Hand-over after today's visit. The customer runs robot stations on carts at fairs, in showrooms and in training rooms. Its own staff operate and repair them. It wants a collaborative robot arm that controls force. The arm balances a steel ball on a tray for visitors, and is hired out for assembly work in between. Volume: 400 a year.

What it must do:
- Carry 4 kg on a tool flange to ISO 9409-1-50-4-M6.
- With the tool pointing down at shoulder height, reach 750 mm from the base's axis, over 270° round the cart, sweeping at 1 m/s.
- Return to a point within 0.1 mm.
- Feel 1 N at the tool, and notice when a moving link meets a person.
- Let the elbow be moved out of someone's way while the tray stays where it is.
- Give the customer's ball (steel, 48 mm, 0.45 kg) a clear area at least 220 mm across. The tray must come off for other tools.

What it must fit:
- The cart top: two rows of five M8 threads, 42 mm apart in the row, rows 192 mm apart. Each row may lie 5 mm off. Clear area: 250 mm square.
- The control cabinet: 48 V, 200 W on average, one cable with an M23 plug (15 contacts and earth). We may assign the contacts.

Conditions:
- 0 to 45 °C, IP65.
- No more than 22.7 kg with everything that bolts it to the cart and the tray, without the ball.
- No cable outside that could catch a sleeve.
- People on every side must see whether it is live.
- Emergency stop of category 1; afterwards it must hold its load without power. Staff must be able to free a trapped person while no motor can drive.
- The workshop wants to exchange a failed joint's drive as one unit, with hand tools.

---

## What 4 kg at arm's length asks for

Upper arm and forearm add up to 205 + 190 + 195 + 190 = 780 mm from shoulder to wrist axis. The tool face lies 110 mm along and 171 mm across from the wrist axis. Tool down at shoulder height, it reaches √(780² − 171²) + 110 = 871 mm. Fully stretched, it is 780 + √(110² + 171²) = 983 mm from the shoulder axis, and that is the load case. The payload alone gives 4 × 9.81 × 0.983 = 39 N m there. With the arm's own weight I estimate 122 N m at the shoulder, 56 at the elbow and 15 at the wrist.

## Choices that shape the arm

| Question | Chosen | Rejected, and why |
|---|---|---|
| Axes | seven | Six fix the elbow once the tray's place and tilt are set |
| Link layout | links side by side at each pitch joint | A fork needs a second arm and bearing, and its crotch limits the swing |
| Reducer | strain wave | One arc minute of backlash in a planetary gear is 0.29 mm at 983 mm |
| Contact sensing | torque sensor in each joint, force sensor at the wrist | Motor current: at 60 % gear efficiency, friction hides the 1 N m that 1 N makes at the shoulder |
| Cables | twisted through a central tube | An outside loop catches sleeves |

## Three cartridges for seven joints

Each joint is a complete cartridge with motor, gear, brake, encoders, torque sensor and drive board. Three sizes keep the workshop's shelf short, though spares for J3 and J5 also need coupling rings and longer dowels. The gear's inner ring is the output, so the ratio is the catalogue's plus one.

| N m | J1, J2 | J3, J4 | J5 to J7 |
|---|---|---|---|
| Held at worst (estimate) | 122 | 56 | 15 |
| Rated | 125 | 60 | 16 |
| Gear, lasting | 140 | 64 | 27 |
| Motor × ratio × 0.6 | 1.4 × 161: 135 | 0.65 × 161: 63 | 0.42 × 101: 25 |
| Joint peak / gear's repeated peak | 176 / 229 | 92 / 120 | 39 / 39 |
| Brake × ratio | 225 | 89 | 30 |

J1 turns at 120°/s, or 2.09 rad/s, which is 1.57 m/s at 750 mm. Its motor then runs at 20 × 161 = 3,220 rpm. The gear's crossed roller bearing also carries the tilt, up to 176 N m at J1. Its moment rating must be confirmed with the supplier.

## Feeling a hand, and feeling 1 N

Between gear and next link sits an aluminium disc with eight spokes. Gauges on two opposed spokes read shear, so tilt and side force cancel. The disc is stiff, and its signal is only about 0.3 mV/V at peak in the larger sizes, so the amplifier sits on a board right in front of it.

The wrist sensor has three gauged spokes and sees only the tool. Shut-in air would upset it. The tool flange closes the arm like a piston of π × 41.6² = 5,440 mm², and 1 K of warming adds about 346 Pa, or 1.9 N. The arm therefore breathes through a membrane in the base cover and a groove under the foot.

## Shells that are also the skin

The links are curved, hollow and open at both ends. At 400 a year I sand-cast them in A356 round one core, with walls of 4 to 5.5 mm, and machine only the seats, the rims at the joints and the holes. Milling can't reach the bent inside in one piece. A 6 mm flange across each pitch head carries the cartridge. The most loaded one, in the inner upper arm, sees an estimated 63 MPa at peak, against a yield of about 90 as cast. That is thin for a casting that swings among people, so all seven are hardened to T6, for at least 165, before they are machined. Fatigue stays open: sand-cast T6 bears only about 60 MPa over very many cycles, so the flange must be thickened unless a sum over its real load cycles clears it.

Where a tube takes a cartridge, eight radial screws clamp it. Those rims have only 0.02 mm of play a side, so that the screws clamp instead of bending the tube.

| Pieces | Material | Process |
|---|---|---|
| Base, five link shells, wrist housing | A356-T6 | sand cast, hardened, machined, painted |
| Slanted link caps | 6061-T6 | milled |
| End cap; light rings; running seals | PC-ABS; PC; TPU | injection moulded |
| Mounting plate; base cover | 6061-T6; 5052-H32 | laser cut |
| Drive housings, bearing plates, cable tubes, coupling rings, flange head | 6061-T6 | turned, drilled or milled |
| Output flanges, torque discs, encoder nuts, sensor frame, tool flange | 7075-T6 | turned, drilled or milled |
| Motor shafts | 42CrMo4 | turned, ground |
| Rotor clamp rings | 11SMnPb30 | turned |
| Tray and adapter | 6061-T6 | turned |
| Gaskets; thermal pads | foam; silicone | die cut |
| Tube liners | PTFE | cut tubing |
| Drive, sensor and tool boards | FR4 | reflow soldered |

Gears, frameless motors, brakes, 6803 bearings, encoder rings, gauges and connectors are bought.

## Light, water and wires at a turning gap

The shells stand 5 mm apart at each joint. A lit ring fills most of the gap and shows the arm's state all round. It also holds a lip seal that runs on the turning shell.

The 48 V bus, two control rails and the data pair run from board to board. Fine-stranded wires take each joint's turn as twist over 160 to 215 mm of free length. J7 turns 170° either way on the shortest, so the wires' life is to be tested. There are no hoses. One rail feeds the brake coils and can keep the controllers awake; another feeds only the gate drivers. The cabinet can therefore release a brake while no motor can be driven.

## A tray with an unbroken floor

An adapter bolts to the standard flange, and the tray is screwed to it from below, so no screw head disturbs the ball. Four M3 screws free the tray and four M6 the adapter, which clears the flange for other tools. The floor is 252 mm across inside a 30 mm rim. Tray and adapter weigh about 1 kg, which with the ball leaves most of the 4 kg free. A sudden stop from 1 m/s could throw the ball over an 11 mm rim at a visitor. This one stands past the ball's centre, at 24 mm, and the 4 mm that its spin can lift it. J1 could sweep the tray at 1.57 m/s, and a stop from there would lift the ball (2/7 × 1.57)² / (2 × 9.81) = 0.010 m, its centre past the rim, so with the ball aboard the controller must hold the sweep to 1 m/s. A tray stopped while rising at 1 m/s would toss it 1² / (2 × 9.81) = 0.051 m up, so with the ball aboard the controller must limit the rise, to a speed still to be tested.

## Building and repairing it

Each cartridge is built and calibrated on the bench. Assembly then works outward from the base: light ring, shell, next cartridge, plugs. The caps follow, then adapter and tray. Dowels set each cartridge's angle to its links, so an exchanged unit keeps its zero.

For a repair, staff open the caps, cut one cable tie, unplug the harness and undo the joint screws. The cartridge passes through the bonded light ring. J1 and J7 take longer: half of J1's screws lie behind the cover under the foot, so the arm must come off its plate, and half of J7's lie behind the wrist sensor.

## Check against the brief

| Target | Verdict |
|---|---|
| 4 kg | To be confirmed once the stops' mass is known: with the load's centre at the tool face the joints hold it on estimated loads, with only 2 to 7 % in hand. About 30 mm further out along the flange's axis the wrist passes its 16 N m rating, and about 85 mm out the shoulder its 125. A real 4 kg tool can have its centre there, so the buyer must say how far out it lies, or the ratings must rise. The hardest start at full stretch would need about 183 N m at J2; the controller limits it to 176, so that start is slower |
| 750 mm, tool down | Met: 871 mm |
| 270° | Met: 320° |
| 1 m/s | Met by joint speed: 1.57 m/s; motor speed to be confirmed |
| 0.1 mm | To be tested |
| 1 N at the tool | To be tested; estimated noise 0.1 N |
| Contact with a link | To be tested; a push straight through a joint's axis gives that joint no torque |
| Elbow free of tray | Met: seventh axis |
| Ball area 220 mm | Met: 252 mm of clear floor; the rim stops the ball's point of contact at 204 mm across |
| ISO flange | Met: bolt circle, recess, pin and the 63 mm spigot, which is turned to h8 |
| Cart top | Plate met: 225 mm, slots allow 6 mm each way. The plate must be bolted down before the foot, since the M23 socket covers one slot. That socket ends 96 mm from the axis, so a straight plug passes the clear area's edge at 125: the buyer must grant room there, or the socket must move |
| 48 V, M23 | Met: 48 V bus, control rails and data pair on 12 of the 15 contacts, and earth |
| 200 W average | To be tested; brakes take 2 × 7 + 2 × 5 + 3 × 4 = 36 W |
| 22.7 kg | **Missed**: about 25.7 kg estimated, 13 % over, and the stops will add to it |
| IP65, 0 to 45 °C | To be tested |
| No outside cable on the arm | Met |
| Visible state | Seven lit rings, J1's seen from all round; brightness in a lit hall to be tested |
| Stop and hold | Brakes hold 1.6 to 2 times the worst load; stop timing to be tested |
| Freeing a person | Provided by the separate brake rail; to be tested. A loaded link would drop on the person, so the pendant opens a brake only in short pulses, their length to be tested too, while staff hold the link up |
| Drive exchanged as a unit | Met by construction; J1 needs the foot unbolted, J7 the wrist sensor taken off |

These points stay open:
- **Mass.** The gears weigh 2 × 1.31 + 2 × 0.81 + 3 × 0.42 = 5.5 kg. Flat units at J1 to J4 would save mass, but can't hold this load for long. At least 3 kg, and whatever the stops add, must come out of shells, plate and turned parts, as far as stiffness allows; or will the buyer take about 26 kg?
- **Gear life.** At 2,000 rpm the large gear is rated for 87 N m. It may hold 122, but shouldn't run there continuously. Its life must be worked out from the customer's cycles, and the average load capped to suit.
- **Wrist peak.** 39 N m equals the gear's limit, with nothing in hand. Once the wrist's hardest start is worked out, J5 to J7 need a lower peak or a stronger gear.
- **Travel.** Missed: only the controller limits it. A fault there could swing a link into someone or tear its cables, so each joint needs fixed stops; their strength, their mass and their fit in the 20° that J3, J5, J6 and J7 leave are to be worked out. With the tray on, J4 has less room: from the pose drawn, the tray meets the shoulder column at 138° of J4's 154°. The controller must therefore also keep the tray clear of the links, which is to be tested.
- **Bought drives.** Their ratings are those of their class, and must be checked against one supplier's sheets, the motors' at 45 °C.

The model below has neither the stops nor the savings in mass yet. I won't release it without the stops, nor above 22.7 kg unless the buyer agrees to more.

design.py (build123d, millimetres) builds the pieces and their assembly, and ends with product, the parts list, where each made piece names the folder of its shop programs. Its other words: bodies: what moves as one, the first standing still; joins: how the copies of a body hold; joints: a tree, each at 0 in the pose drawn; couples: gears, screws, belts and cables; order: each copy with the way it comes from, and how far; show: about six seconds of the product at work; stands: false if it is held, hung or bolted down; mounted: what a wall, door or bench holds; yearly: how many are made in a year; spec: the ratings, loads, sizes and flows of such a product; drives: what moves each axis; tools: tool points with their payload; harnesses: wires and cables with their ends, holds and runs, cut to length; tolerances: datums, sizes and fits that matter, by piece. Part 1 of 3:

FILE: design.py
"""Seven-axis force-controlled arm, 4 kg payload, balancing a ball on a tray."""

import functools
import math
from types import SimpleNamespace as Sizes

from build123d import *


# ---------------------------------------------------------------- axes
POSE = (0, 49, 0, -90, 0, -49, 0)  # J1 to J7, from the arm stretched upward
RANGES = ((-160, 160), (-130, 130), (-170, 170), (-107, 154), (-170, 170), (-80, 260), (-170, 170))  # the controller's; there are no hard stops
BASE_HEIGHT = 155
J7_RING, J7_SIDE, J7_OFFSET = 48, 73, 110
HALF_GAP = 2.5  # from a joint's middle plane to each shell; the light ring lies between

# ---------------------------------------------------------------- the two joint diameters
# r: outside; bore: seat of the cartridge, whose housing has `play` a side and reaches `half` into the fixed link; bolts: its two screw circles;
# throat: opening of the flange that it is screwed to; radial: from the joint to the radial screws
LARGE = Sizes(name="large", r=62, bore=58, play=0.07, half=45, bolts=52, throat=47, radial=52)
SMALL = Sizes(name="small", r=50, bore=46, play=0.04, half=40, bolts=39.5, throat=35, radial=47)
SCREWS, SCREW_START = 8, 22.5
FLANGE, SPOT_FACE, SPOT_D = 6, 1, 8
COUPLING = 13
# Dowels (across, long) are pressed half their length into holes that are TIGHT under size. One on each screw circle clocks a cartridge
# to its link, and the output encoder's zero is taken from these two; the long one passes a coupling ring
DOWEL, LONG_DOWEL, HUB_DOWEL, DOWEL_ANGLE, TIGHT, LUG = (5, 10), (5, 22), (3, 8), 10, 0.02, 12
SNUG, SLIP, BOND = 0.005, 0.02, 0.03  # a side, off the shaft; what centres the gear's mesh is snug
RING_STRAIN = 0.001  # of a pressed steel ring: half of its yield
LEAD_IN = 0.5
CLEARANCE = {2.5: 2.9, 3: 3.4, 4: 4.5, 5: 5.5, 6: 6.6, 8: 9}  # ISO 273
PITCH = {2.5: 0.45, 3: 0.5, 4: 0.7, 5: 0.8, 6: 1, 8: 1.25}
HEAD = {2.5: (4.5, 2), 3: (5.5, 2.5), 4: (7, 3), 5: (8.5, 4), 6: (10, 5), 8: (13, 6)}  # ISO 4762: across, key
COUNTERBORE = {2.5: 5, 3: 6, 4: 8, 5: 10, 6: 11}
SUNK_HEAD = {3: (6.72, 2), 4: (8.96, 2.5), 5: (11.2, 3)}  # ISO 10642: across, key

# ---------------------------------------------------------------- joint cartridges, z from the middle plane toward the output
# front: the output face. gear: hat-type strain wave unit (radii of brim, its screws, roller circle, output screws, teeth; its limits in N m:
# rated at 2000 rpm, lasting, repeated peak). motor: frameless kit (torque: lasting, peak). brake: radius, length, N m, W, grams.
# spoke, root: width of the torque spring's spokes, which also carry the joint's tilt, and the radius by which they flare into its hub.
DRIVE_25 = Sizes(name="25", size=LARGE, front=56, ratio=160, rated=125, peak=176, speed=120, hub=30, hub_bolts=23, hub_dowel=26.5, hub_screw=6, hub_screws=8, spoke=10, root=9,
                 series="high-torque", limits=(87, 140, 229), gear=55, gear_bolts=51, race=43, spline_bolts=38, teeth=31.75, race_top=25, gear_top=36, screw=4, gear_grams=1310,
                 stator=42.5, stack=13, overhang=5.5, air_gap=31.5, rotor=25.5, rim=2.2, torque=(1.4, 3.9), per_amp=0.15, amps=8, wire=18, motor_grams=(332, 120),
                 brake=Sizes(r=27, length=14, torque=1.4, watts=7, grams=190))
DRIVE_20 = Sizes(name="20", size=SMALL, front=51, ratio=160, rated=60, peak=92, speed=140, hub=25, hub_bolts=18.5, hub_dowel=21.5, hub_screw=5, hub_screws=8, spoke=6, root=7,
                 series="high-torque", limits=(52, 64, 120), gear=45, gear_bolts=42, race=35, spline_bolts=30.7, teeth=25.4, race_top=25, gear_top=31, screw=3, gear_grams=810,
                 stator=30, stack=13, overhang=4.5, air_gap=21.5, rotor=16.5, rim=1.8, torque=(0.65, 1.8), per_amp=0.13, amps=4.4, wire=20, motor_grams=(166, 70),
                 brake=Sizes(r=25, length=10, torque=0.55, watts=5, grams=105))
DRIVE_17 = Sizes(name="17", size=SMALL, front=40, ratio=100, rated=16, peak=39, speed=280, hub=25, hub_bolts=18.5, hub_dowel=18.5, hub_screw=5, hub_screws=6, spoke=4, root=2,
                 series="flat", limits=(16, 27, 39), gear=40, gear_bolts=37, race=30.5, spline_bolts=26, teeth=21.6, race_top=20, gear_top=21, screw=3, gear_grams=420,
                 stator=25, stack=14, overhang=4, air_gap=17.5, rotor=13, rim=1.6, torque=(0.42, 1.2), per_amp=0.1, amps=2.4, wire=20, motor_grams=(112, 49),
                 brake=Sizes(r=25, length=10, torque=0.3, watts=4, grams=105))
DRIVES = (DRIVE_25, DRIVE_25, DRIVE_20, DRIVE_20, DRIVE_17, DRIVE_17, DRIVE_17)
GEAR_FACE, SPIGOT, BRIM = 2, 1.5, 2.5
GEAR_SCREWS, GEAR_SCREW_START = 12, 25  # each circle grips twice the peak torque
WAVE_BELOW, WAVE_WIDTH, WAVE_WEB, WAVE_BORE, WAVE_BOLTS = 9, 7, 4, 10, 12.5
MOTOR_FLOOR, STACK_END, AIR_GAP = -2.5, -22, 0.6
RIM_END, COLLAR_START, REAR_FLANGE, HOUSING_WALL = -6, -19, 8, 2.5
PLATE_FACE, PLATE_SEAT, PLATE_BACK, PLATE_SCREW_START = -28.5, -29, -35, 25
JOURNAL, BEARING, BEARING_WIDTH, BEARING_SHOULDER = 8.5, 13, 5, 11.5  # 6803
BEARING_BORE = JOURNAL - 0.002  # the middle of its tolerance: a light press on the js5 journal
WAVE_WASHER, WAVE_WASHER_FREE = (10.7, 12.8, 1.4), 3.2  # radii and fitted height, which may stray 0.35
SEAL_SHAFT, SEAL, SEAL_WIDTH = 15, 18.5, 4
SHAFT_BORE, SHAFT_TAIL, SHAFT_FLAT, SHAFT_STUB, ROTOR_RING = 6.5, 8, 7.5, 1.5, 2.5
BRAKE_HUB, BRAKE_BOLTS, BRAKE_SCREW_START = 10.5, 21.5, 10
NUT, NUT_LENGTH, NUT_PITCH, NUT_RECESS, NUT_SLOT = 17, 4.6, 0.75, 12.2, (4, 1.1)
# Each encoder ring has two tracks, of 32 and 31 pole pairs, whose difference gives the absolute angle: its radii, the width of a pole on the
# outer track, and the step to the inner one. A reader senses the field square to its ring, across 0.4 of air. Poles this fine reach no further
# than their width: the other ring adds 0.3 % to the signal, which is 0.006 degrees.
MOTOR_RING, OUTPUT_RING = Sizes(inner=15, outer=22, pole=2, step=4), Sizes(inner=7.5, outer=14.5, pole=1.28, step=3.6)
POLE_PAIRS, TRACK_THICK, RING_COLLAR, ENCODER_DROP, READER_GAP = 32, 1.5, 0.8, 3.2, 1.3
TUBE, TUBE_BORE, TUBE_NOSE, TUBE_FLANGE, TUBE_SLOT, LINER = 6.1, 4.75, (5.65, 2.5), (11.5, 1), (2, 0.9), 0.5
TUBE_THREAD, TUBE_PITCH, TUBE_PILOT, TUBE_DEPTH = 6, 0.5, 5, 12
OUTPUT_RIM, OUTPUT_HEIGHT, HUB_PILOT = 5, 10, 2.5
BOARD_BOSS, BOARD_RISE, BOARD_BOLTS = 12.5, 2.5, 10
# A full bridge on each of two opposed spokes reads their shear, so tilt, side force and warmth cancel. Peak torque gives 0.3 mV/V
# (size 17: 0.2); the noise at 1 kHz is 0.08, 0.05 and 0.03 N m in sizes 25, 20 and 17.
GAUGE, GAUGE_TAB, GAUGE_ANGLES, WINDOW_CORNER = (6, 3.5, 0.4), (1.6, 1.2), (SCREW_START, SCREW_START + 180), 2
BOARD, SENSOR_BOARD, BOARD_THICK, BOARD_HOLE, GROMMET_BORE, GROMMET_LIP = 34, 24, 1.6, 3.5, 2.4, 0.9
# The bearing plate's sleeve stands round the brake, carries the drive board on three bosses, and takes its heat through a pad:
# at 8 A the board loses 6.3 W, and its plugs and encoder readers stay within 20 K of the plate.
SLEEVE, SLEEVE_WALL, SLEEVE_RIM, SLEEVE_BOLTS, SLEEVE_ANGLES, SLEEVE_BOSS = 28, 1.5, 5, 31, (100, 225, 340), 2.2
PAD_BORE, PAD, PAD_FREE, PAD_NOTCH = 27, 0.4, 0.5, 5
LEAD_R, MOTOR_LEAD, BRAKE_LEAD, LIGHT_LEAD = 31.5, 70, 190, 310
LEAD_SLOT, LIGHT_SLOT, NOTCH_FLOOR, KEY_GAP, WIDE_GAP = 10, 6, 29, 8, 16
# Sockets on the boards: radius and angle in the cartridge. The drive board's pins stand between the motor's encoder ring and the sleeve.
DRIVE_SOCKETS = {"J1": (24.3, 15), "J2": (24.3, 137), "J3": (24.4, MOTOR_LEAD), "J4": (24, BRAKE_LEAD), "J5": (24, LIGHT_LEAD)}  # bus in, tube, motor, brake, light
SENSOR_SOCKETS = {"J1": (18, 135), "J2": (19, GAUGE_ANGLES[0]), "J3": (19, GAUGE_ANGLES[1])}  # drive board, two gauges
LED_BACK, LED_ROOM, RING_TOP, RING_PLAY = -1, 1.2, 1.7, 0.1
# The lip seal's groove in the light ring: its walls, from the bore; z of its floor and of its outer edge.
SEAL_GROOVE, SEAL_GRIP, SEAL_LIP, SEAL_PRELOAD = (1.2, 2, -0.7, 0.7), 0.1, (3, 0.4), 0.4  # the lip: its tip from the bore, thickness
SEAL_RIM = 3  # so far a shell's outside is cut true to its bore; the pressed lip runs 0.6 inside that edge


def nest(size, depth=None, turn=0):
    """The seat of half a cartridge in a link: how deep it is, the angle of its dowel, and whether the rim that it takes is a close fit."""
    depth = depth or size.half
    return Sizes(**vars(size), depth=depth, dowel=turn + DOWEL_ANGLE, close=depth > size.radial)


# ---------------------------------------------------------------- link shells
# A link's origin is the middle of its pitch joint, y points into its head and z along its tube. Its skin is a loft
# through sections that fan round the inner corner. Rows steer it: inner point (y, z), outer point (y, z),
# half width, fullness of the outer half (2 is an ellipse), wall.
# The cap's seat cuts the joint's axis at `seat`; toward the neck its opening ends at `lip`, and its cut at `end`. web: half axes of the flange's free edge
LARGE_HEAD = Sizes(size=LARGE, seat=78, slant=12, lip=80, end=120, web=(49, 48), screws=((0, -56), (41, 58), (-41, 58)), rows=(
    (HALF_GAP, 62, HALF_GAP, -62, 62, 2, 5.5), (4, 62, 40, -62, 62, 2, 5.5), (5, 62, 80, -62, 62, 2, 5), (7, 62, 134, -60, 62, 2, 5),
    (8, 65, 142, -16, 60, 2.1, 4.5), (8, 70, 130, 40, 53, 2.2, 4), (6, 80, 102, 82, 50, 2.5, 4), (-2, 100, 92, 107, 51, 2.4, 4)))
SMALL_HEAD = Sizes(size=SMALL, seat=72, slant=12, lip=69, end=120, web=(42, 42), screws=((0, -44), (33, 55), (-33, 55)), rows=(
    (HALF_GAP, 50, HALF_GAP, -50, 50, 2, 5.5), (4, 50, 37, -50, 50, 2, 5.5), (5, 50, 74, -50, 50, 2, 5), (7, 50, 124, -48, 50, 2, 5),
    (8, 53, 128, -10, 48, 2.1, 4.5), (8, 58, 118, 36, 43, 2.3, 4), (5, 68, 94, 69, 42, 2.6, 4), (-4, 88, 83, 94, 45, 2.3, 4)))
WRIST_HEAD = Sizes(size=SMALL, seat=64, slant=15, lip=50, end=59.5, web=(34, 20), screws=((0, -44), (31, 36), (-31, 36)), rows=(
    (HALF_GAP, 50, HALF_GAP, -50, 50, 2, 5.5), (4, 50, 16, -50, 50, 2, 5.5), (5, 50, 62, -50, 50, 2, 5), (7, 50, 116, -48, 50, 2, 5),
    (10, 52, 120, -16, 47, 2, 4.5), (15, 56, 108, 22, 43, 2.3, 4), (22, 63, 90, 44, 37, 2.5, 4), (29, 72, 75, 60, 36, 2.2, 4),
    (35, 84, 74, 80, 36, 2.2, 4), (40, 100, 78, 100, 36, 2.2, 4)))
BASE_NEST, COUPLED_NEST, WRIST_NEST, BARREL_NEST = nest(LARGE), nest(SMALL, SMALL.half + COUPLING), nest(SMALL, DRIVE_17.front), nest(SMALL, turn=135)
COLUMN = Sizes(head=LARGE_HEAD, nest=nest(LARGE, turn=180), tube=nest(LARGE, DRIVE_25.front), length=210, side=30, offset=0, neck=(-23, 126, 92, 128, 59, 2, 4))
INNER_ARM = Sizes(head=LARGE_HEAD, nest=nest(LARGE, DRIVE_25.front), tube=COUPLED_NEST, length=205, side=35, offset=0, neck=(-13, 126, 86, 128, 50, 2, 4))
OUTER_ARM = Sizes(head=SMALL_HEAD, nest=nest(SMALL, turn=180), tube=nest(SMALL, DRIVE_20.front, 180), length=190, side=30, offset=20, neck=(-16, 112, 80, 114, 49, 2, 4))
INNER_FOREARM = Sizes(head=SMALL_HEAD, nest=nest(SMALL, DRIVE_20.front), tube=COUPLED_NEST, length=195, side=25, offset=20, neck=(-20, 114, 77, 116, 49, 2, 4))
OUTER_FOREARM = Sizes(head=SMALL_HEAD, nest=nest(SMALL, turn=180), tube=COUPLED_NEST, length=190, side=30, offset=0, neck=(-16, 112, 80, 114, 49, 2, 4))
NECK_LEAN, KNEE_BLEND = 9, 20  # the elbow's necks lean to their offset heads
BARREL_END, BARREL_ROOM, BARREL_BLEND = 60, 44.5, 7
CAP, CAP_EDGE = 2.5, 2
GASKET, GASKET_FREE, GASKET_EYE, SPACER = 1, 1.5, 6.3, (1.6, 3)  # a boss under the cap at each screw sets the foam's squeeze
CAP_BOSS, CAP_BOSS_DEPTH, CAP_THREAD, LIP = 9, 15, 7.5, 5
END_CAP, END_CAP_EDGE = 8, 7
END_WALL, END_CAP_BOLTS = 3, 40
MOUNT, MOUNT_BRIDGE, MOUNT_SLOT, MOUNT_BOND = (10, 7, 1.2), (6, 4.5, 3.6), (3, 1.3), 0.22  # a cable tie's mount
MOUNT_PLACES = ((6, 100), (6, 250), (6, 100), (6, 250), (6, 100), (5.6, 84))  # its row of each link's loft, and its angle from the inner side

# ---------------------------------------------------------------- base and plate
PLATE, PLATE_THICK, PLATE_CORNER = 225, 10, 12
PLATE_SLOT, PLATE_SLOT_X, PLATE_SLOT_PITCH, PLATE_SLOTS = (20, 9), 96, 42, 5
FOOT, FOOT_RIM, FLARE_TOP, FLARE_BLEND, DRAFT = 81, 9, 52, 70, 1
FOOT_BOLTS, FOOT_POCKET, FOOT_SEAT = 72, 7.2, 10.5
BASE_WALL, PILLAR, PIN_PILLAR, PIN = 5, 12, 7, 6
PIN_DEPTH, PIN_SLOT, PIN_TIGHT = 7, 8, PIN - TIGHT
HATCH, HATCH_BOLTS, COVER, COVER_THICK, COVER_RECESS = 56, 59.5, 65.7, 2.5, (66.2, 4)  # under the foot
# Shut-in air would press on the tool flange, and so on the wrist sensor. The arm breathes through its cable tubes, a membrane
# inside the base cover (across, thick) and a groove under the back of the foot (width, depth)
VENT, VENT_HOLE, VENT_AT, VENT_GROOVE, VENT_ANGLE = (21.5, 0.3), 12.5, (-30, 0), (6, 1), 110
BOSS_WIDTH, BOSS_HEIGHT, BOSS_ROUND = 50, 56, 14
INLET_SEAT, INLET_GLAND, INLET_PINS = (30, 30, 5.5), (23, 0.8), ((7, 11), (3.2, 5))  # pins: radius and count of each circle
INLET_Z, INLET_FACE, INLET_FLANGE, INLET_SCREWS, INLET_HOLE = 28, 79, 26, 19.8, 20  # M23 flange socket
INLET_THREAD, INLET_SCREW = 23, 2.5  # M23 x 1 for the plug's nut; the heads of the flange's screws pass beside it

# ---------------------------------------------------------------- flange head and tray, z from the ring of J7
HEAD_TOP, SENSOR_TOP, TOOL_FACE = 94, 116, 123
HEAD_BORE, HEAD_BOLTS, WEB_BOTTOM, WEB_TOP, SENSOR_BORE, TOOL_BOLTS, TOOL_DISC = 43.6, 46.6, 90, 97, 42, 19.5, 109
# Each spoke of the wrist sensor ends on a thin strip, freed by a slot, so that it bends under force from any side
WRIST_HUB, WRIST_BORE, WRIST_SPOKE, WRIST_SPOKES, WRIST_GAUGE = 25, 7, 4, (0, 120, 240), 30.2
STRIP_R, STRIP, STRIP_SLOT, STRIP_ARC = 36.3, 1.2, 4, 36
# The tool board stands on the sensor's fixed rim, between the strips, so that neither its heat nor its plugs load the hub
TOOL_BOARD, TOOL_BOARD_BOLTS, TOOL_BOARD_ANGLES, STANDOFF, STANDOFF_STUD, STANDOFF_THREAD = 42.5, 39.3, (60, 180, 290), 6, 4, 5
GAUGE_NOTCH = (24, 22)  # in the tool board: floor, width
TOOL_SOCKETS = {"J1": (17, 270), "J2": (17, 90), "J3": (19, 35), "J4": (19, 145)}  # bus in, tool socket, two buttons
GAUGE_SOCKETS = ((29, -38), (35, 31))  # from each spoke: the pair on its faces, the pair on its flanks
TOOL_SOCKETS |= {f"J{5 + 2 * k + pair}": (r, a + turn) for k, a in enumerate(WRIST_SPOKES) for pair, (r, turn) in enumerate(GAUGE_SOCKETS)}
PANEL_Z, PANEL_FACE, BUTTON_RECESS, SOCKET_RECESS = 55, 47.5, 22, (26, 20, 3.5)
TOOL_PILOT, TOOL_GROOVE, FRAME_GROOVE = 3, (2.8, 40.6), (1.4, 42.8)  # the seals' grooves: width, radius of the floor
SOCKET_ANGLE, BUTTON_ANGLES = 90, (45, 135)
ISO_PILOT, ISO_BOLTS, ISO_RECESS, ISO_DEPTH = 31.5, 25, 15.75, 6  # ISO 9409-1-50-4-M6
ADAPTER, TRAY, TRAY_BOTTOM, TRAY_FLOOR, TRAY_TOP = 64, 129, 146, 152, 182  # the rim stands past the ball's centre, so that a sudden stop from 1 m/s can't throw it out
ADAPTER_ROOM, ADAPTER_FLOOR, ADAPTER_LIP = 55.5, 129, (62.8, 147)
TRAY_BOLTS, TRAY_UNDER, TRAY_SEAT, TRAY_WALL = 59.5, 149, 144, 3  # screwed from below, so that the ball's face is unbroken
BALL, BALL_AT = 24, -37
UP, DOWN = (0, 0, 1), (0, 0, -1)


def polar(r, angle):
    return r * math.cos(math.radians(angle)), r * math.sin(math.radians(angle))


def circle_of(r, count, start=0):
    return [polar(r, start + 360 * k / count) for k in range(count)]


def turned(profile, mode=Mode.ADD, plane=Plane.XY):
    """Revolves (r, z) corners about the plane's normal."""
    section = Face(Wire.make_polygon([(r, 0, z) for r, z in broken(profile)]))
    return revolve(plane.location * section, Axis(plane.origin, plane.z_dir), mode=mode)


def broken(profile):
    """A profile whose corners (r, z, c) are chamfered by c."""
    points = []
    for before, corner, after in zip([profile[-1], *profile], profile, [*profile[1:], profile[0]]):
        here = Vector(corner[:2])
        ends = [here + (Vector(p[:2]) - here).normalized() * corner[2] for p in (before, after)] if len(corner) > 2 else [here]
        points += [(round(p.X, 4), round(p.Y, 4)) for p in ends]
    return points


def link_rows(link):
    r, end = link.tube.r, link.length - HALF_GAP
    start = link.length - link.tube.half - COUPLING - 4
    tube = [(link.side - r, z, link.side + r, z, r, 2, 5.5) for z in (start, (start + end) / 2, end)]
    return (*link.head.rows, link.neck, *tube)


def skin_point(rows, offset, u, angle):
    """The skin and its wall at u rows along the link, `angle` round it from the inner side."""
    k = max(0, min(int(u), len(rows) - 2))
    t = u - k
    beyond = lambda a, b: [2 * p - q for p, q in zip(a, b)]
    near = [beyond(rows[0], rows[1]), *rows, beyond(rows[-1], rows[-2])][k:k + 4]
    weights = ((1 - t) ** 3, 3 * t**3 - 6 * t * t + 4, -3 * t**3 + 3 * t * t + 3 * t + 1, t**3)  # cubic B-spline
    y0, z0, y1, z1, half, full, wall = (sum(w * v for w, v in zip(weights, column)) / 6 for column in zip(*near))
    c, s = polar(1, angle)
    reach = 1 if c >= 0 else (abs(c) ** full + abs(s) ** full) ** (-1 / full)
    across = (1 - c * reach) / 2
    x, y, z = half * s * reach, y0 + (y1 - y0) * across, z0 + (z1 - z0) * across
    if not offset:
        return Vector(x, y, z), wall
    c, s = polar(1, NECK_LEAN)
    f = max(0, min(1, (z - offset * c / s + KNEE_BLEND) / (2 * KNEE_BLEND)))
    f = f * f * (3 - 2 * f)
    return Vector(x * c - z * s, y, x * s + z * c) * (1 - f) + Vector(x - offset, y, z) * f, wall


@functools.cache
def lofted(rows, offset=0, inside=False):
    """A link's outer body, or the room one wall inside it."""
    def point(u, angle):
        p, wall = skin_point(rows, offset, u, angle)
        if not inside:
            return p
        at = lambda du, da: skin_point(rows, offset, u + du, angle + da)[0]
        if not 0 < u < len(rows) - 1:
            return p + (at(0, 180) - p).normalized() * wall
        return p - (at(0, 2) - at(0, -2)).cross(at(0.05, 0) - at(-0.05, 0)).normalized() * wall

    def quarter(u, start):
        ways = [(point(u, a + 3) - point(u, a - 3)) * 2.5 for a in (start, start + 90)]
        return Edge.make_spline([point(u, start + 15 * k) for k in range(7)], ways, parameters=list(range(7)), scale=False)

    return Solid.make_loft([Wire([quarter(k / 3, SCREW_START + 90 * q) for q in range(4)]) for k in range(3 * len(rows) - 2)])


def cap_seat(head, offset=0):
    """The slanted face under a cap: z points out of the link and y toward its neck."""
    c, s = polar(1, head.slant)
    return Plane(Rot(0, -NECK_LEAN * bool(offset), 0) * Plane((0, head.seat, 0), (-1, 0, 0), (0, c, -s)).location)


def holes(places, z, way, d, depth, plane=Plane.XY, **kind):
    """Holes that start at z. kind: tap (thread length, less than depth if blind), pitch, ream, blind, flat, counterbore (across, deep), sink (across)."""
    kind = {"tap": 0, "pitch": PITCH.get(d, 0), "ream": False, "blind": False, "flat": False, "counterbore": None, "sink": 0, "point": 140, **kind}
    return [Sizes(at=plane.from_local_coords((x, y, z)), way=plane.z_dir * way[2], d=d, depth=depth, **kind) for x, y in places]


def tapped(places, z, way, d, length, blind=False, **kind):
    return holes(places, z, way, d, length + 3 * PITCH.get(d, 0) * blind, tap=length, blind=blind, **kind)


def dowel_hole(dowel, place, z, way, through=0, tight=False, plane=Plane.XY):
    """Reamed through that thickness, or blind."""
    return holes([place], z, way, dowel[0] - TIGHT * tight, through or dowel[1] / 2 + 1, plane, ream=True, blind=not through)


def radial_plane(angle, centre):
    """z points outward at that angle about an upright axis, y upward."""
    return Plane(centre, (*polar(1, angle + 90), 0), (*polar(1, angle), 0))


def drilled(pattern):
    cutters = []
    for h in pattern:
        r = (h.d - h.pitch * bool(h.tap)) / 2
        profile = [(0, h.depth + r / math.tan(math.radians(h.point / 2)) * (h.blind and not h.flat)), (r, h.depth)] if h.blind else [(0, h.depth + 0.3), (h.d / 2, h.depth + 0.3)]
        if h.tap and h.blind:
            profile += [(r, h.tap), (h.d / 2, h.tap)]
        if h.counterbore:
            profile += [(h.d / 2, h.counterbore[1]), (h.counterbore[0] / 2, h.counterbore[1])]
        if h.sink:
            profile += [(h.d / 2, (h.sink - h.d) / 2), (h.sink / 2 + 0.3, -0.3)]
        else:
            profile += [(profile[-1][0], -0.3)]
        section = Face(Wire.make_polygon([(a, 0, b) for a, b in [*profile, (0, -0.3)]]))
        cutters.append(Plane(h.at, z_dir=h.way).location * Solid.revolve(section, 360, Axis.Z))
    add(cutters, mode=Mode.SUBTRACT)


def ring(inner, outer, low, high):
    return [(inner, low), (outer, low), (outer, high), (inner, high)]


def lathe_part(profile, pattern=()):
    with BuildPart() as part:
        turned(profile)
        if pattern:
            drilled(pattern)
    return part.part


def joint_circle(size):
    return circle_of(size.bolts, SCREWS, SCREW_START)


def edge_slot(angle, floor, width):
    """A round-ended slot from the radius `floor` outward."""
    with BuildSketch() as slot:
        with Locations(Rot(0, 0, angle) * Pos(floor + 30, 0)):
            SlotOverall(60, width)
    return slot.sketch


# ================================================================ shells and caps
HEAD_PLANE = Plane((0, 0, 0), (-1, 0, 0), (0, 1, 0))
BARREL_PLANE = Plane((-J7_RING, J7_SIDE, J7_OFFSET), (0, -1, 0), (1, 0, 0))
BARREL_LENGTH = J7_RING + BARREL_END


def tube_plane(link):
    """At the middle of the link's roll joint, z into the tube."""
    return Plane((-link.offset, link.side, link.length), (1, 0, 0), DOWN)


def over_seat(head, offset=0, height=0):
    return Solid.make_box(240, 100 + head.end - height, 120, Plane(cap_seat(head, offset).location * Pos(-120, -100, height)))


def seat_profile(size):
    return [(0, 0), (size.bore + LEAD_IN + 0.5, 0), (size.bore + LEAD_IN + 0.5, HALF_GAP - 0.5), (size.bore, HALF_GAP + LEAD_IN), (size.bore, size.depth), (0, size.depth)]


def flange_web(size, across, along, lean=0):
    """A cartridge's flange spans its link from wall to wall. Its free edge is half an ellipse, which runs out along the neck's walls"""
    with BuildSketch() as web:
        with Locations(Rot(0, 0, -lean) * Pos(0, size.r - 1 + along)):
            Rectangle(2 * size.r, 2 * size.r + along, align=(Align.CENTER, Align.MAX))
            Ellipse(across, along, mode=Mode.SUBTRACT)
    return web.sketch


def head_lumps(head, size, offset=0):
    """What stands into a head's room: the cartridge's flange, the bosses of the cap's screws and the lip of its opening."""
    seat = cap_seat(head, offset)
    with BuildPart() as lumps:
        extrude(HEAD_PLANE.offset(size.depth) * flange_web(size, *head.web, NECK_LEAN * bool(offset)), FLANGE, HEAD_PLANE.z_dir)
        for x, y in head.screws:
            with BuildSketch(seat.offset(CAP)):
                with Locations(Pos(x, y) * Rot(0, 0, (0 if x > 0 else 180) if x else -90) * Pos(8, 0)):
                    SlotCenterToCenter(16, CAP_BOSS)
            to_flange = head.seat + y * math.sin(math.radians(head.slant)) - size.depth - FLANGE / 2
            extrude(amount=-(CAP_BOSS_DEPTH if x else to_flange) - CAP)
        with BuildSketch(seat.offset(CAP)):
            with Locations((0, head.lip + 8)):
                Rectangle(2 * size.r, 16)
        extrude(amount=-CAP - LIP)
        turned(ring(0, size.throat, 0, size.depth + FLANGE + 0.3), Mode.SUBTRACT, HEAD_PLANE)
    return lumps.part


def tube_lug(link):
    """Behind the tube's seat; it takes the cartridge's dowel"""
    with BuildPart() as lug:
        with BuildSketch(tube_plane(link).offset(link.tube.depth + FLANGE)):
            with Locations(Rot(0, 0, link.tube.dowel) * Pos(link.tube.bolts + LUG / 2, 0)):
                SlotCenterToCenter(LUG, LUG)
        extrude(amount=-1.5 * FLANGE)
    return lug.part


def flange_holes(size, plane):
    return holes(joint_circle(size), size.depth + FLANGE, DOWN, CLEARANCE[4], FLANGE, plane, counterbore=(SPOT_D, SPOT_FACE))


def nest_dowel(size, plane, thick=FLANGE):
    """Beside a close rim the dowel's hole is reamed over size, so that both go in."""
    return holes([polar(size.bolts, size.dowel)], size.depth, UP, DOWEL[0] + SLIP * size.close, thick, plane, ream=True)


def head_plane(offset=0):
    return Plane(Rot(0, -NECK_LEAN * bool(offset), 0) * HEAD_PLANE.location)


def cap_threads(head, offset=0):
    return tapped(head.screws, 0, DOWN, 3, CAP_THREAD, True, plane=cap_seat(head, offset))


def radial_holes(link):
    centre = tube_plane(link).from_local_coords((0, 0, link.tube.radial))
    wall = link.tube.r - link.tube.bore
    return [h for k in range(SCREWS) for h in holes([(0, 0)], link.tube.r, DOWN, CLEARANCE[4], wall, radial_plane(360 * k / SCREWS, centre), sink=SUNK_HEAD[4][0] + 0.6)]


@functools.cache
def shell_of(rows, offset, index):
    link = LINKS[index]
    with BuildPart() as shell:
        add(lofted(rows, offset))
        add(over_seat(link.head, offset), mode=Mode.SUBTRACT)
        turned(seat_profile(link.nest), Mode.SUBTRACT, HEAD_PLANE)
        turned(seat_profile(link.tube), Mode.SUBTRACT, tube_plane(link))
        add(lofted(rows, offset, True).cut(head_lumps(link.head, link.nest, offset), tube_lug(link)), mode=Mode.SUBTRACT)
        drilled(flange_holes(link.nest, head_plane(offset)) + cap_threads(link.head, offset) + radial_holes(link)
                + nest_dowel(link.nest, head_plane(offset)) + nest_dowel(link.tube, tube_plane(link)))
    return shell.part


LINKS = (COLUMN, INNER_ARM, OUTER_ARM, INNER_FOREARM, OUTER_FOREARM)


def make_shell(link):
    return shell_of(link_rows(link), link.offset, LINKS.index(link))


END_CAP_SCREWS = circle_of(END_CAP_BOLTS, 4)


def barrel_lumps():
    with BuildPart() as lumps:
        turned(ring(SMALL.throat, SMALL.r - 1, SMALL.half, SMALL.half + FLANGE), plane=BARREL_PLANE)
        with BuildSketch(BARREL_PLANE.offset(BARREL_LENGTH + 5)):
            with PolarLocations(END_CAP_BOLTS + 4, len(END_CAP_SCREWS)):
                SlotCenterToCenter(8, CAP_BOSS)
        extrude(amount=-CAP_BOSS_DEPTH - 4)
    return lumps.part


def end_cap_threads():
    return tapped(END_CAP_SCREWS, BARREL_LENGTH, DOWN, 3, CAP_THREAD, True, plane=BARREL_PLANE)


def wrist_skin(barrel):
    with BuildPart() as skin:
        add(lofted(WRIST_HEAD.rows))
        add(BARREL_PLANE.location * barrel)
        fillet(skin.edges(Select.NEW), BARREL_BLEND)
    return skin.part


def wrist_room():
    with BuildPart() as room:
        add(lofted(WRIST_HEAD.rows, 0, True))
        turned(ring(0, BARREL_ROOM, SMALL.half + 1, BARREL_LENGTH + 4.5), plane=BARREL_PLANE)
        turned(ring(0, SMALL.throat + 1, 0, SMALL.half + 1), plane=BARREL_PLANE)
        add([head_lumps(WRIST_HEAD, WRIST_NEST), barrel_lumps()], mode=Mode.SUBTRACT)
    return room.part


@functools.cache
def make_wrist_housing():
    skin = wrist_skin(lathe_part(ring(0, SMALL.r, HALF_GAP, BARREL_LENGTH)))
    with BuildPart() as housing:
        add(skin)
        add(over_seat(WRIST_HEAD), mode=Mode.SUBTRACT)
        turned(seat_profile(WRIST_NEST), Mode.SUBTRACT, HEAD_PLANE)
        turned(seat_profile(BARREL_NEST), Mode.SUBTRACT, BARREL_PLANE)
        add(wrist_room(), mode=Mode.SUBTRACT)
        drilled(flange_holes(WRIST_NEST, HEAD_PLANE) + flange_holes(BARREL_NEST, BARREL_PLANE) + cap_threads(WRIST_HEAD) + end_cap_threads()
                + nest_dowel(WRIST_NEST, HEAD_PLANE) + nest_dowel(BARREL_NEST, BARREL_PLANE))
    return housing.part


def face_on(part, plane):
    """The part's face in that plane, laid on XY."""
    face = max((f for f in part.faces().filter_by(GeomType.PLANE) if abs(plane.to_local_coords(f.center()).Z) < 0.01), key=lambda f: f.area)
    return plane.to_local_coords(face)


def seat_face(head):
    shell = make_wrist_housing() if head is WRIST_HEAD else make_shell(INNER_ARM if head is LARGE_HEAD else OUTER_FOREARM)
    face = face_on(shell, cap_seat(head))
    if head is WRIST_HEAD:  # its cap stays clear of the blend into the barrel
        face = Face(face_on(lofted(head.rows).cut(over_seat(head)), cap_seat(head)).outer_wire(), face.inner_wires())
    return face


def end_face():
    return face_on(make_wrist_housing(), BARREL_PLANE.offset(BARREL_LENGTH))


def gasket_face(seat, screws):
    """The seat's face, with an eye round each screw's boss."""
    window = Face(max(seat.inner_wires(), key=lambda w: w.length)).cut(*(Pos(*p) * Circle(GASKET_EYE) for p in screws))
    return Face(seat.outer_wire(), [window.faces().sort_by(SortBy.AREA)[-1].outer_wire(), *(Wire.make_circle(SPACER[1], Plane((*p, 0))) for p in screws)])


def make_gasket(seat, screws):
    """Adhesive-backed closed-cell foam at its free thickness; fitted, it is squeezed by a third."""
    face = gasket_face(seat, screws)
    with BuildPart() as gasket:
        extrude(face, GASKET_FREE, UP)
    return gasket.part


def cap_holes(head):
    return holes(head.screws, CAP, DOWN, CLEARANCE[3], CAP + GASKET, sink=SUNK_HEAD[3][0])


def make_cap(head):
    seat = seat_face(head)
    with BuildPart() as cap:
        extrude(Face(seat.outer_wire()), CAP, UP)
        fillet(cap.edges().group_by(Axis.Z)[-1], CAP_EDGE)
        with Locations(*head.screws):
            Cylinder(SPACER[1], GASKET, align=(Align.CENTER, Align.CENTER, Align.MAX))
        drilled(cap_holes(head))
    return cap.part


def make_end_cap():
    with BuildPart() as hollow:
        Cone(SMALL.r - END_WALL, SMALL.r - END_WALL - 0.2, END_CAP - END_WALL, align=(Align.CENTER, Align.CENTER, Align.MIN))
        fillet(hollow.edges().sort_by(Axis.Z)[-1], END_CAP_EDGE - END_WALL)
        with Locations(END_CAP_SCREWS):
            Cone(5.2, 5.5, END_CAP, align=(Align.CENTER, Align.CENTER, Align.MIN), mode=Mode.SUBTRACT)
    with BuildPart() as cap:
        Cone(SMALL.r, SMALL.r - 0.3, END_CAP, align=(Align.CENTER, Align.CENTER, Align.MIN))
        fillet(cap.edges().sort_by(Axis.Z)[-1], END_CAP_EDGE)
        add(hollow.part, mode=Mode.SUBTRACT)
        with Locations(END_CAP_SCREWS):
            Cylinder(SPACER[1], GASKET, align=(Align.CENTER, Align.CENTER, Align.MAX))
        head, hole = SUNK_HEAD[3][0] / 2, CLEARANCE[3] / 2
        for x, y in END_CAP_SCREWS:
            turned([(0, -GASKET), (hole, -GASKET), (hole, END_WALL - head + hole), (head + 0.1, END_WALL + 0.1), (head + 0.3, END_CAP), (0, END_CAP)], Mode.SUBTRACT, Plane((x, y, 0)))
    return cap.part


# ================================================================ base and plate
FOOT_SCREWS, FOOT_PINS = circle_of(FOOT_BOLTS, 4, 45), circle_of(FOOT_BOLTS, 2, 90)
COVER_SCREWS = circle_of(HATCH_BOLTS, SCREWS, SCREW_START)
BASE_PLANE = Plane((0, 0, BASE_HEIGHT), (1, 0, 0), DOWN)
INLET_PLANE = radial_plane(0, (INLET_FACE, 0, INLET_Z))
INLET_PLACES = circle_of(INLET_SCREWS / math.sqrt(2), 4, 45)
EARTH_AT, WASHER = (LARGE.bolts - 0.5, 0), 0.8
TAPER = math.tan(math.radians(DRAFT))


def flared(inset, low, high):
    """Half section of the column and its foot, `inset` under the skin."""
    column = lambda z: LARGE.r + (BASE_HEIGHT - HALF_GAP - z) * TAPER - inset
    foot = lambda z: FOOT - z * TAPER - inset
    with BuildSketch(Plane.XZ) as section:
        Polygon((0, low), (foot(low), low), (foot(FOOT_RIM), FOOT_RIM), (column(FLARE_TOP), FLARE_TOP), (column(high), high), (0, high), align=None)
        fillet(section.vertices().filter_by_position(Axis.Y, FLARE_TOP - 1, FLARE_TOP + 1), FLARE_BLEND)
        fillet(section.vertices().filter_by_position(Axis.Y, FOOT_RIM - 1, FOOT_RIM + 1), FOOT_RIM)
    return section.sketch


def base_skin(stock=0):
    with BuildPart() as boss:
        with BuildSketch(Plane.XY.offset(-stock)):
            with Locations((FOOT / 2 + 0.5, 0)):
                Rectangle(FOOT, BOSS_WIDTH)
        extrude(amount=BOSS_HEIGHT + stock, taper=DRAFT)
        fillet(boss.edges().group_by(Axis.Z)[-1].filter_by(Axis.X), BOSS_ROUND)
        fillet(boss.faces().sort_by(Axis.X)[-1].edges().sort_by(Axis.Z)[1:], 4)
    with BuildPart() as skin:
        revolve(flared(0, -stock, BASE_HEIGHT - HALF_GAP + stock), Axis.Z)
        add(boss.part)
        for x, y in FOOT_SCREWS:
            turned([(0, FOOT_SEAT + SPOT_FACE), (FOOT_POCKET, FOOT_SEAT + SPOT_FACE), (FOOT_POCKET + 80 * TAPER, FOOT_SEAT + 80), (0, FOOT_SEAT + 80)], Mode.SUBTRACT, Plane((x, y, 0)))
    return skin.part


def base_room():
    with BuildPart() as room:
        revolve(flared(BASE_WALL, 0, BASE_HEIGHT - LARGE.half - FLANGE), Axis.Z)
        with BuildSketch():
            for count, start, r in ((4, 45, PILLAR), (2, 90, PIN_PILLAR)):
                with PolarLocations(FOOT_BOLTS + 5, count, start):
                    SlotCenterToCenter(10, 2 * r)
        extrude(amount=BASE_HEIGHT, mode=Mode.SUBTRACT)
        with BuildSketch(Plane.YZ.offset(INLET_FACE - FLANGE)):
            with Locations((0, (BOSS_HEIGHT - BASE_WALL) / 2)):
                behind = Rectangle(BOSS_WIDTH - 2 * BASE_WALL - 2, BOSS_HEIGHT - BASE_WALL)
            fillet(behind.vertices().group_by(Axis.Y)[-1], BOSS_ROUND - BASE_WALL)
        extrude(amount=-30)
        split(bisect_by=Plane.XY.offset(FOOT_RIM - 0.5))
    return room.part


def foot_holes():
    return holes(FOOT_SCREWS, FOOT_SEAT + SPOT_FACE, DOWN, CLEARANCE[8], FOOT_SEAT + SPOT_FACE, counterbore=(14, SPOT_FACE))


def base_holes():
    """From below: the round pin hole, the screws of J1 and the earth screw."""
    return (holes(FOOT_PINS[:1], 0, UP, PIN, PIN_DEPTH + 1, ream=True, blind=True) + flange_holes(BASE_NEST, BASE_PLANE)
            + tapped([EARTH_AT], LARGE.half + FLANGE, DOWN, 4, FLANGE, plane=BASE_PLANE))


def cover_threads():
    return tapped(COVER_SCREWS, COVER_RECESS[1], UP, 3, FOOT_RIM - 0.5 - COVER_RECESS[1])


def pin_slot():
    """The second pin only clocks the foot."""
    with BuildSketch() as slot:
        with Locations(FOOT_PINS[1]):
            SlotOverall(PIN_SLOT, PIN + SLIP, rotation=90)
    return slot.sketch


def vent_groove():
    """Angle, floor and width; it runs from the cover's recess to the open air."""
    return VENT_ANGLE, COVER_RECESS[0] - VENT_GROOVE[0], VENT_GROOVE[0]


def inlet_holes():
    return holes([(0, 0)], 0, DOWN, INLET_HOLE, FLANGE, INLET_PLANE, counterbore=INLET_GLAND) + tapped(INLET_PLACES, 0, DOWN, INLET_SCREW, FLANGE, plane=INLET_PLANE)


def make_base():
    with BuildPart() as base:
        add(base_skin())
        add(base_room(), mode=Mode.SUBTRACT)
        turned(seat_profile(BASE_NEST), Mode.SUBTRACT, BASE_PLANE)
        turned(ring(0, LARGE.throat, 0, 2 * LARGE.half), Mode.SUBTRACT, BASE_PLANE)
        with BuildSketch(INLET_PLANE):
            RectangleRounded(*INLET_SEAT)
        extrude(amount=5, mode=Mode.SUBTRACT)
        turned([(0, 0), (COVER_RECESS[0], 0), COVER_RECESS, (HATCH, COVER_RECESS[1]), (HATCH, FOOT_RIM), (0, FOOT_RIM)], Mode.SUBTRACT)
        extrude(pin_slot(), PIN_DEPTH, mode=Mode.SUBTRACT)
        extrude(edge_slot(*vent_groove()), VENT_GROOVE[1], mode=Mode.SUBTRACT)
        drilled(foot_holes() + base_holes() + inlet_holes() + cover_threads() + nest_dowel(BASE_NEST, BASE_PLANE))
    return base.part


def base_cover_holes():
    return holes(COVER_SCREWS, COVER_THICK, DOWN, CLEARANCE[3], COVER_THICK, sink=SUNK_HEAD[3][0])


def base_cover_outline():
    with BuildSketch() as outline:
        Circle(COVER)
        with Locations(VENT_AT):
            Circle(VENT_HOLE / 2, mode=Mode.SUBTRACT)
    return outline.sketch


def make_base_cover():
    with BuildPart() as cover:
        extrude(base_cover_outline(), COVER_THICK)
        drilled(base_cover_holes())
    return cover.part


def hatch_face():
    with BuildSketch() as seat:
        Circle(COVER)
        Circle(HATCH, mode=Mode.SUBTRACT)
    return seat.face()


def mounting_plate_holes():
    return tapped(FOOT_SCREWS, PLATE_THICK, DOWN, 8, PLATE_THICK) + holes(FOOT_PINS, PLATE_THICK, DOWN, PIN_TIGHT, PLATE_THICK, ream=True)


def mounting_plate_outline():
    with BuildSketch() as outline:
        RectangleRounded(PLATE, PLATE, PLATE_CORNER)
        with GridLocations(2 * PLATE_SLOT_X, PLATE_SLOT_PITCH, 2, PLATE_SLOTS):
            SlotOverall(*PLATE_SLOT, mode=Mode.SUBTRACT)
    return outline.sketch


def make_mounting_plate():
    with BuildPart() as plate:
        extrude(mounting_plate_outline(), PLATE_THICK)
        drilled(mounting_plate_holes())
    return plate.part


# ================================================================ made pieces of a cartridge
def plate_radius(drive):
    return drive.size.bolts - 4


def plate_screws(drive):
    return circle_of(plate_radius(drive) - 2.5, 4, PLATE_SCREW_START)


def brim_bore(drive):
    return drive.gear_bolts - drive.screw


def housing_collar(drive):
    return drive.size.bolts - 2.3


def housing_profile(drive):
    size, rear, top = drive.size, -drive.size.half, GEAR_FACE + SPIGOT
    outside, waist, collar, spigot = size.bore - size.play, drive.stator + HOUSING_WALL, housing_collar(drive), brim_bore(drive) - SNUG
    stack, winding = STACK_END + drive.stack, drive.stator - drive.rim + 0.5
    return [(SEAL, top, LEAD_IN), (spigot, top, 0.3), (spigot, GEAR_FACE), (size.bore - LED_ROOM, GEAR_FACE), (size.bore - LED_ROOM, LED_BACK), (outside, LED_BACK, 0.3),
            (outside, RIM_END), (waist, RIM_END), (waist, COLLAR_START), (collar, COLLAR_START), (collar, rear + REAR_FLANGE), (outside, rear + REAR_FLANGE),
            (outside, rear, LEAD_IN), (plate_radius(drive), rear, LEAD_IN), (plate_radius(drive), PLATE_SEAT), (drive.stator + BOND, PLATE_SEAT, LEAD_IN), (drive.stator + BOND, stack),
            (winding, stack), (winding, MOTOR_FLOOR), (SEAL_SHAFT + 1, MOTOR_FLOOR), (SEAL_SHAFT + 1, top - SEAL_WIDTH), (SEAL, top - SEAL_WIDTH)]


def housing_dowel(size):
    return dowel_hole(DOWEL, polar(size.bolts, -DOWEL_ANGLE), -size.half, UP, tight=True)


def housing_holes(drive):
    size = drive.size
    return (tapped(circle_of(drive.gear_bolts, GEAR_SCREWS, GEAR_SCREW_START), GEAR_FACE, DOWN, drive.screw, GEAR_FACE - RIM_END)
            + tapped(joint_circle(size), -size.half, UP, 4, REAR_FLANGE) + tapped(plate_screws(drive), PLATE_SEAT, UP, 2.5, 6.7, True) + housing_dowel(size)
            + holes([(0, 0)], housing_collar(drive), DOWN, 5, 4.5, radial_plane(LIGHT_LEAD, (0, 0, PLATE_SEAT)), blind=True, point=118))


def rim_notch(drive):
    return LIGHT_LEAD, drive.size.bore - 5, LIGHT_SLOT


def make_drive_housing(drive):
    with BuildPart() as housing:
        turned(housing_profile(drive))
        extrude(Pos(0, 0, RIM_END) * edge_slot(*rim_notch(drive)), GEAR_FACE - RIM_END, mode=Mode.SUBTRACT)
        drilled(housing_holes(drive))
    return housing.part


def bearing_plate_profile(drive):
    """Its skirt centres in the stator's bore and keeps the bonded stator in. The rotor's fixed bearing is clamped between its shoulder and the brake."""
    skirt, inner, tip, outside = drive.stator + BOND - SNUG, drive.stator - drive.rim + 0.4, STACK_END - 0.1, plate_radius(drive) - 0.2
    floor, wall, seat = PLATE_BACK + BEARING_WIDTH, SLEEVE + SLEEVE_WALL, board_seat(drive)
    return [(inner, tip), (skirt, tip, 0.3), (skirt, PLATE_SEAT), (outside, PLATE_SEAT, LEAD_IN), (outside, PLATE_BACK), (wall, PLATE_BACK), (wall, seat + SLEEVE_RIM),
            (BOARD, seat + SLEEVE_RIM), (BOARD, seat), (SLEEVE, seat, 0.7), (SLEEVE, PLATE_BACK), (BEARING, PLATE_BACK, 0.3),
            (BEARING, floor), (BEARING_SHOULDER, floor), (BEARING_SHOULDER, PLATE_FACE), (inner, PLATE_FACE)]


SLEEVE_SCREWS = [polar(SLEEVE_BOLTS, a) for a in SLEEVE_ANGLES]
BRAKE_SCREWS = circle_of(BRAKE_BOLTS, 3, BRAKE_SCREW_START)


def bearing_plate_holes(drive):
    thick = PLATE_FACE - PLATE_BACK
    return (holes(plate_screws(drive), PLATE_BACK, UP, CLEARANCE[2.5], PLATE_SEAT - PLATE_BACK) + tapped(BRAKE_SCREWS, PLATE_BACK, UP, 2.5, thick)
            + tapped(SLEEVE_SCREWS, board_seat(drive), UP, 2.5, SLEEVE_RIM))


def lead_slots(drive):
    return [(MOTOR_LEAD, min(drive.air_gap, NOTCH_FLOOR) - 1.5, LEAD_SLOT), (LIGHT_LEAD, NOTCH_FLOOR - 2, LIGHT_SLOT)]


def sleeve_gaps(drive):
    """Angle, floor and width. They pass the three leads and, in the small cartridges, the plate's screws; neighbours share a wide one."""
    gaps = [(a, LEAD_SLOT) for a in (MOTOR_LEAD, BRAKE_LEAD, LIGHT_LEAD)]
    if drive.size is SMALL:
        gaps = [gaps[0], (BRAKE_LEAD + 7, WIDE_GAP), (LIGHT_LEAD - 7, WIDE_GAP), (PLATE_SCREW_START, KEY_GAP), (PLATE_SCREW_START + 90, KEY_GAP)]
    return [(angle, SLEEVE - 2 - width / 2, width) for angle, width in gaps]


def make_bearing_plate(drive):
    seat = board_seat(drive)
    with BuildPart() as plate:
        turned(bearing_plate_profile(drive))
        with BuildSketch(Plane.XY.offset(seat)):
            Circle(BOARD + 1)
            with Locations(SLEEVE_SCREWS):
                Circle(SLEEVE_BOSS, mode=Mode.SUBTRACT)
        extrude(amount=PAD, mode=Mode.SUBTRACT)
        for gap in sleeve_gaps(drive):
            extrude(Pos(0, 0, seat) * edge_slot(*gap), PLATE_BACK - seat, mode=Mode.SUBTRACT)
        for slot in lead_slots(drive):
            extrude(edge_slot(*slot), PLATE_BACK, mode=Mode.SUBTRACT)
        drilled(bearing_plate_holes(drive))
    return plate.part


def brake_end(drive):
    return PLATE_BACK - drive.brake.length

def shaft_end(drive):
    return brake_end(drive) - SHAFT_STUB


def encoder_face(drive):
    return shaft_end(drive) - ENCODER_DROP


def board_seat(drive):
    return encoder_face(drive) - READER_GAP


def motor_shaft_profile(drive):
    top, wave, stack, bearing, end = drive.gear_top, drive.gear_top - WAVE_BELOW, STACK_END + drive.stack, PLATE_BACK + BEARING_WIDTH, shaft_end(drive)
    seat, tail, seat_end = drive.rotor - BOND, SHAFT_TAIL - SLIP, STACK_END - ROTOR_RING - LEAD_IN
    collar = [(SEAL_SHAFT, stack + 2), (drive.rotor + 1.5, stack + 2), (drive.rotor + 1.5, stack)] if drive.rotor > SEAL_SHAFT else [(SEAL_SHAFT, stack)]
    return [(SHAFT_BORE, top + BEARING_WIDTH), (JOURNAL, top + BEARING_WIDTH, LEAD_IN), (JOURNAL, top), (WAVE_BORE - SNUG, top, 0.3), (WAVE_BORE - SNUG, wave), (SEAL_SHAFT, wave, LEAD_IN),
            *collar, (seat, stack), (seat, seat_end, LEAD_IN), (WAVE_BORE, seat_end), (WAVE_BORE, bearing), (JOURNAL, bearing), (JOURNAL, PLATE_BACK + 0.3, 0.3),
            (tail, PLATE_BACK + 0.3), (tail, end, LEAD_IN), (SHAFT_BORE, end)]


def shaft_thread(drive):
    """Across, pitch, and z of both ends."""
    return 2 * SHAFT_TAIL, NUT_PITCH, shaft_end(drive) + NUT_LENGTH + 2 * NUT_PITCH, shaft_end(drive)


def motor_shaft_holes(drive):
    lightening = holes(circle_of(19.5, 8, SCREW_START), STACK_END + drive.stack + 2, DOWN, 8, drive.stack + 2 + ROTOR_RING + LEAD_IN) if drive.size is LARGE else []
    return tapped(circle_of(WAVE_BOLTS, 4), drive.gear_top - WAVE_BELOW, DOWN, 2.5, 5, True) + lightening


def make_motor_shaft(drive):
    with BuildPart() as shaft:
        turned(motor_shaft_profile(drive))
        with BuildSketch(Plane.XY.offset(PLATE_BACK)):  # two flats drive the brake's hub
            with PolarLocations(SHAFT_FLAT + 2, 2):
                Rectangle(4, 12)
        extrude(amount=shaft_end(drive) - PLATE_BACK, mode=Mode.SUBTRACT)
        drilled(motor_shaft_holes(drive))
    return shaft.part


def rotor_ring_profile(drive):
    bore, outside = round((drive.rotor - BOND) * (1 - RING_STRAIN), 3), drive.rotor + 3
    return [(bore, STACK_END, 0.3), (outside, STACK_END), (outside, STACK_END - ROTOR_RING), (bore, STACK_END - ROTOR_RING)]


def make_rotor_ring(drive):
    return lathe_part(rotor_ring_profile(drive))


def encoder_nut_profile():
    """z from the shaft's end. It clamps the brake's hub and the fixed bearing's inner ring, and carries the motor's encoder ring."""
    bore, spigot, back = SHAFT_TAIL - NUT_PITCH / 2, MOTOR_RING.inner - BOND, -NUT_SLOT[1]
    return [(bore, NUT_LENGTH), (BRAKE_HUB, NUT_LENGTH, 0.3), (BRAKE_HUB, 1), (NUT, 1, 0.3), (NUT, 0), (spigot, 0), (spigot, back, 0.3), (NUT_RECESS, back), (NUT_RECESS, 0), (bore, 0)]


def encoder_nut_thread():
    return tapped([(0, 0)], 0, UP, 2 * SHAFT_TAIL, NUT_LENGTH, pitch=NUT_PITCH)


def make_encoder_nut():
    with BuildPart() as nut:
        turned(encoder_nut_profile())
        with BuildSketch():  # for a pronged key
            Rectangle(2 * NUT, NUT_SLOT[0])
        extrude(amount=-NUT_SLOT[1], mode=Mode.SUBTRACT)
        drilled(encoder_nut_thread())
    return nut.part


def output_flange_profile(drive):
    """The rotor's front bearing floats in it, under a wave washer."""
    z, pilot, boss = drive.gear_top, drive.teeth + 1.5 - SNUG, min(drive.hub + 1, drive.spline_bolts - 3.3)
    floor = z + BEARING_WIDTH + WAVE_WASHER[2]
    return [(BEARING_SHOULDER, z + OUTPUT_HEIGHT, LEAD_IN), (boss, z + OUTPUT_HEIGHT, 0.3), (boss, z + OUTPUT_RIM), (drive.race - 0.5, z + OUTPUT_RIM, 0.3), (drive.race - 0.5, z),
            (pilot, z), (pilot, z - SPIGOT, 0.3), (BEARING, z - SPIGOT, LEAD_IN), (BEARING, floor), (BEARING_SHOULDER, floor)]


def hub_face(drive):
    return drive.gear_top + OUTPUT_HEIGHT


def hub_circle(drive):
    return circle_of(drive.hub_bolts, drive.hub_screws, 180 / drive.hub_screws)


def hub_dowel(r, z, way, **kind):
    return dowel_hole(HUB_DOWEL, (r, 0), z, way, **kind)


def output_flange_holes(drive):
    return (holes(circle_of(drive.spline_bolts, GEAR_SCREWS), drive.gear_top + OUTPUT_RIM, DOWN, CLEARANCE[drive.screw], OUTPUT_RIM)
            + tapped(hub_circle(drive), hub_face(drive), DOWN, drive.hub_screw, OUTPUT_HEIGHT + SPIGOT) + hub_dowel(drive.hub_dowel, hub_face(drive), DOWN, tight=True))


def make_output_flange(drive):
    return lathe_part(output_flange_profile(drive), output_flange_holes(drive))


def windows(hub, rim, spokes, width, root=WINDOW_CORNER):
    """The openings of a spring between hub and rim."""
    with BuildSketch() as openings:
        Circle(rim)
        Circle(hub, mode=Mode.SUBTRACT)
        with Locations([Rot(0, 0, a) * Pos(rim, 0) for a in spokes]):
            Rectangle(2 * rim, width, mode=Mode.SUBTRACT)
        for r, corner in ((hub, root), (rim, WINDOW_CORNER)):
            fillet([v for v in openings.vertices() if abs(math.hypot(v.X, v.Y) - r) < 0.01], corner)
    return openings.sketch


BOARD_SCREWS = circle_of(BOARD_BOLTS, 2, 45)


def spring_windows(drive):
    return Rot(0, 0, SCREW_START) * windows(drive.hub, drive.size.throat, range(0, 360, 360 // SCREWS), drive.spoke, drive.root)


def spring_gauges(drive):
    return [Rot(0, 0, a) * Pos((drive.hub + drive.size.throat) / 2, 0, drive.front) for a in GAUGE_ANGLES]


def tube_top(drive):
    return hub_face(drive) - HUB_PILOT + TUBE_DEPTH


def spring_rim(drive):
    """Radial screws clamp a tube onto the rim that they enter, so that rim is a close fit in its seat."""
    return drive.size.bore - (SLIP if drive.front > drive.size.radial else drive.size.play)


def torque_spring_profile(drive):
    outside, hub, top, floor = spring_rim(drive), hub_face(drive), drive.front + BOARD_RISE, tube_top(drive)
    bore, core, mouth = TUBE_BORE + 0.15, TUBE_THREAD - TUBE_PITCH / 2, hub - HUB_PILOT
    return [(bore, top), (BOARD_BOSS, top), (BOARD_BOSS, drive.front), (outside, drive.front, LEAD_IN), (outside, hub + 1, 0.3), (drive.hub - 0.5, hub + 1), (drive.hub - 0.5, hub),
            (BEARING_SHOULDER - SLIP, hub), (BEARING_SHOULDER - SLIP, mouth, 0.3), (TUBE, mouth, 0.3), (TUBE, mouth + TUBE_PILOT - TUBE + core),
            (core, mouth + TUBE_PILOT), (core, floor), (bore, floor)]


def tube_socket(drive):
    """The cable tube is screwed in from behind until its nose stands on the floor."""
    deep = TUBE_DEPTH - TUBE_PILOT
    return holes([(0, 0)], tube_top(drive) - deep, UP, 2 * TUBE_THREAD, deep, tap=deep - 3 * TUBE_PITCH, pitch=TUBE_PITCH, blind=True, flat=True)


def radial_threads(size):
    return [h for k in range(SCREWS) for h in tapped([(0, 0)], size.bore, DOWN, 4, size.bore - size.throat + 0.5, plane=radial_plane(360 * k / SCREWS, (0, 0, size.radial)))]


def spring_dowel(drive):
    return dowel_hole(DOWEL, polar(drive.size.bolts, DOWEL_ANGLE), drive.front, DOWN, tight=True)


def torque_spring_holes(drive):
    """The long cartridges reach a tube's radial screws without a coupling ring."""
    size, z, d, hub = drive.size, drive.front, drive.hub_screw, hub_face(drive)
    return (tapped(joint_circle(size), z, DOWN, 4, z - hub - 1) + holes(hub_circle(drive), z, DOWN, CLEARANCE[d], z - hub, counterbore=(COUNTERBORE[d], d + 0.5))
            + tapped(BOARD_SCREWS, z + BOARD_RISE, DOWN, 2.5, 5.2, True) + spring_dowel(drive) + hub_dowel(drive.hub_dowel, z, DOWN, through=z - hub)
            + radial_threads(size) * (z > size.radial))


def make_torque_spring(drive):
    with BuildPart() as spring:
        turned(torque_spring_profile(drive))
        extrude(spring_windows(drive), drive.front, mode=Mode.SUBTRACT)
        drilled(torque_spring_holes(drive) + tube_socket(drive))
    return spring.part


def tube_thread(drive):
    """Across, pitch, and z of both ends."""
    return 2 * TUBE_THREAD, TUBE_PITCH, tube_top(drive) - TUBE_DEPTH + TUBE_PILOT - 1, tube_top(drive) - TUBE_NOSE[1]


def tube_end(drive):
    return encoder_face(drive) + LINER
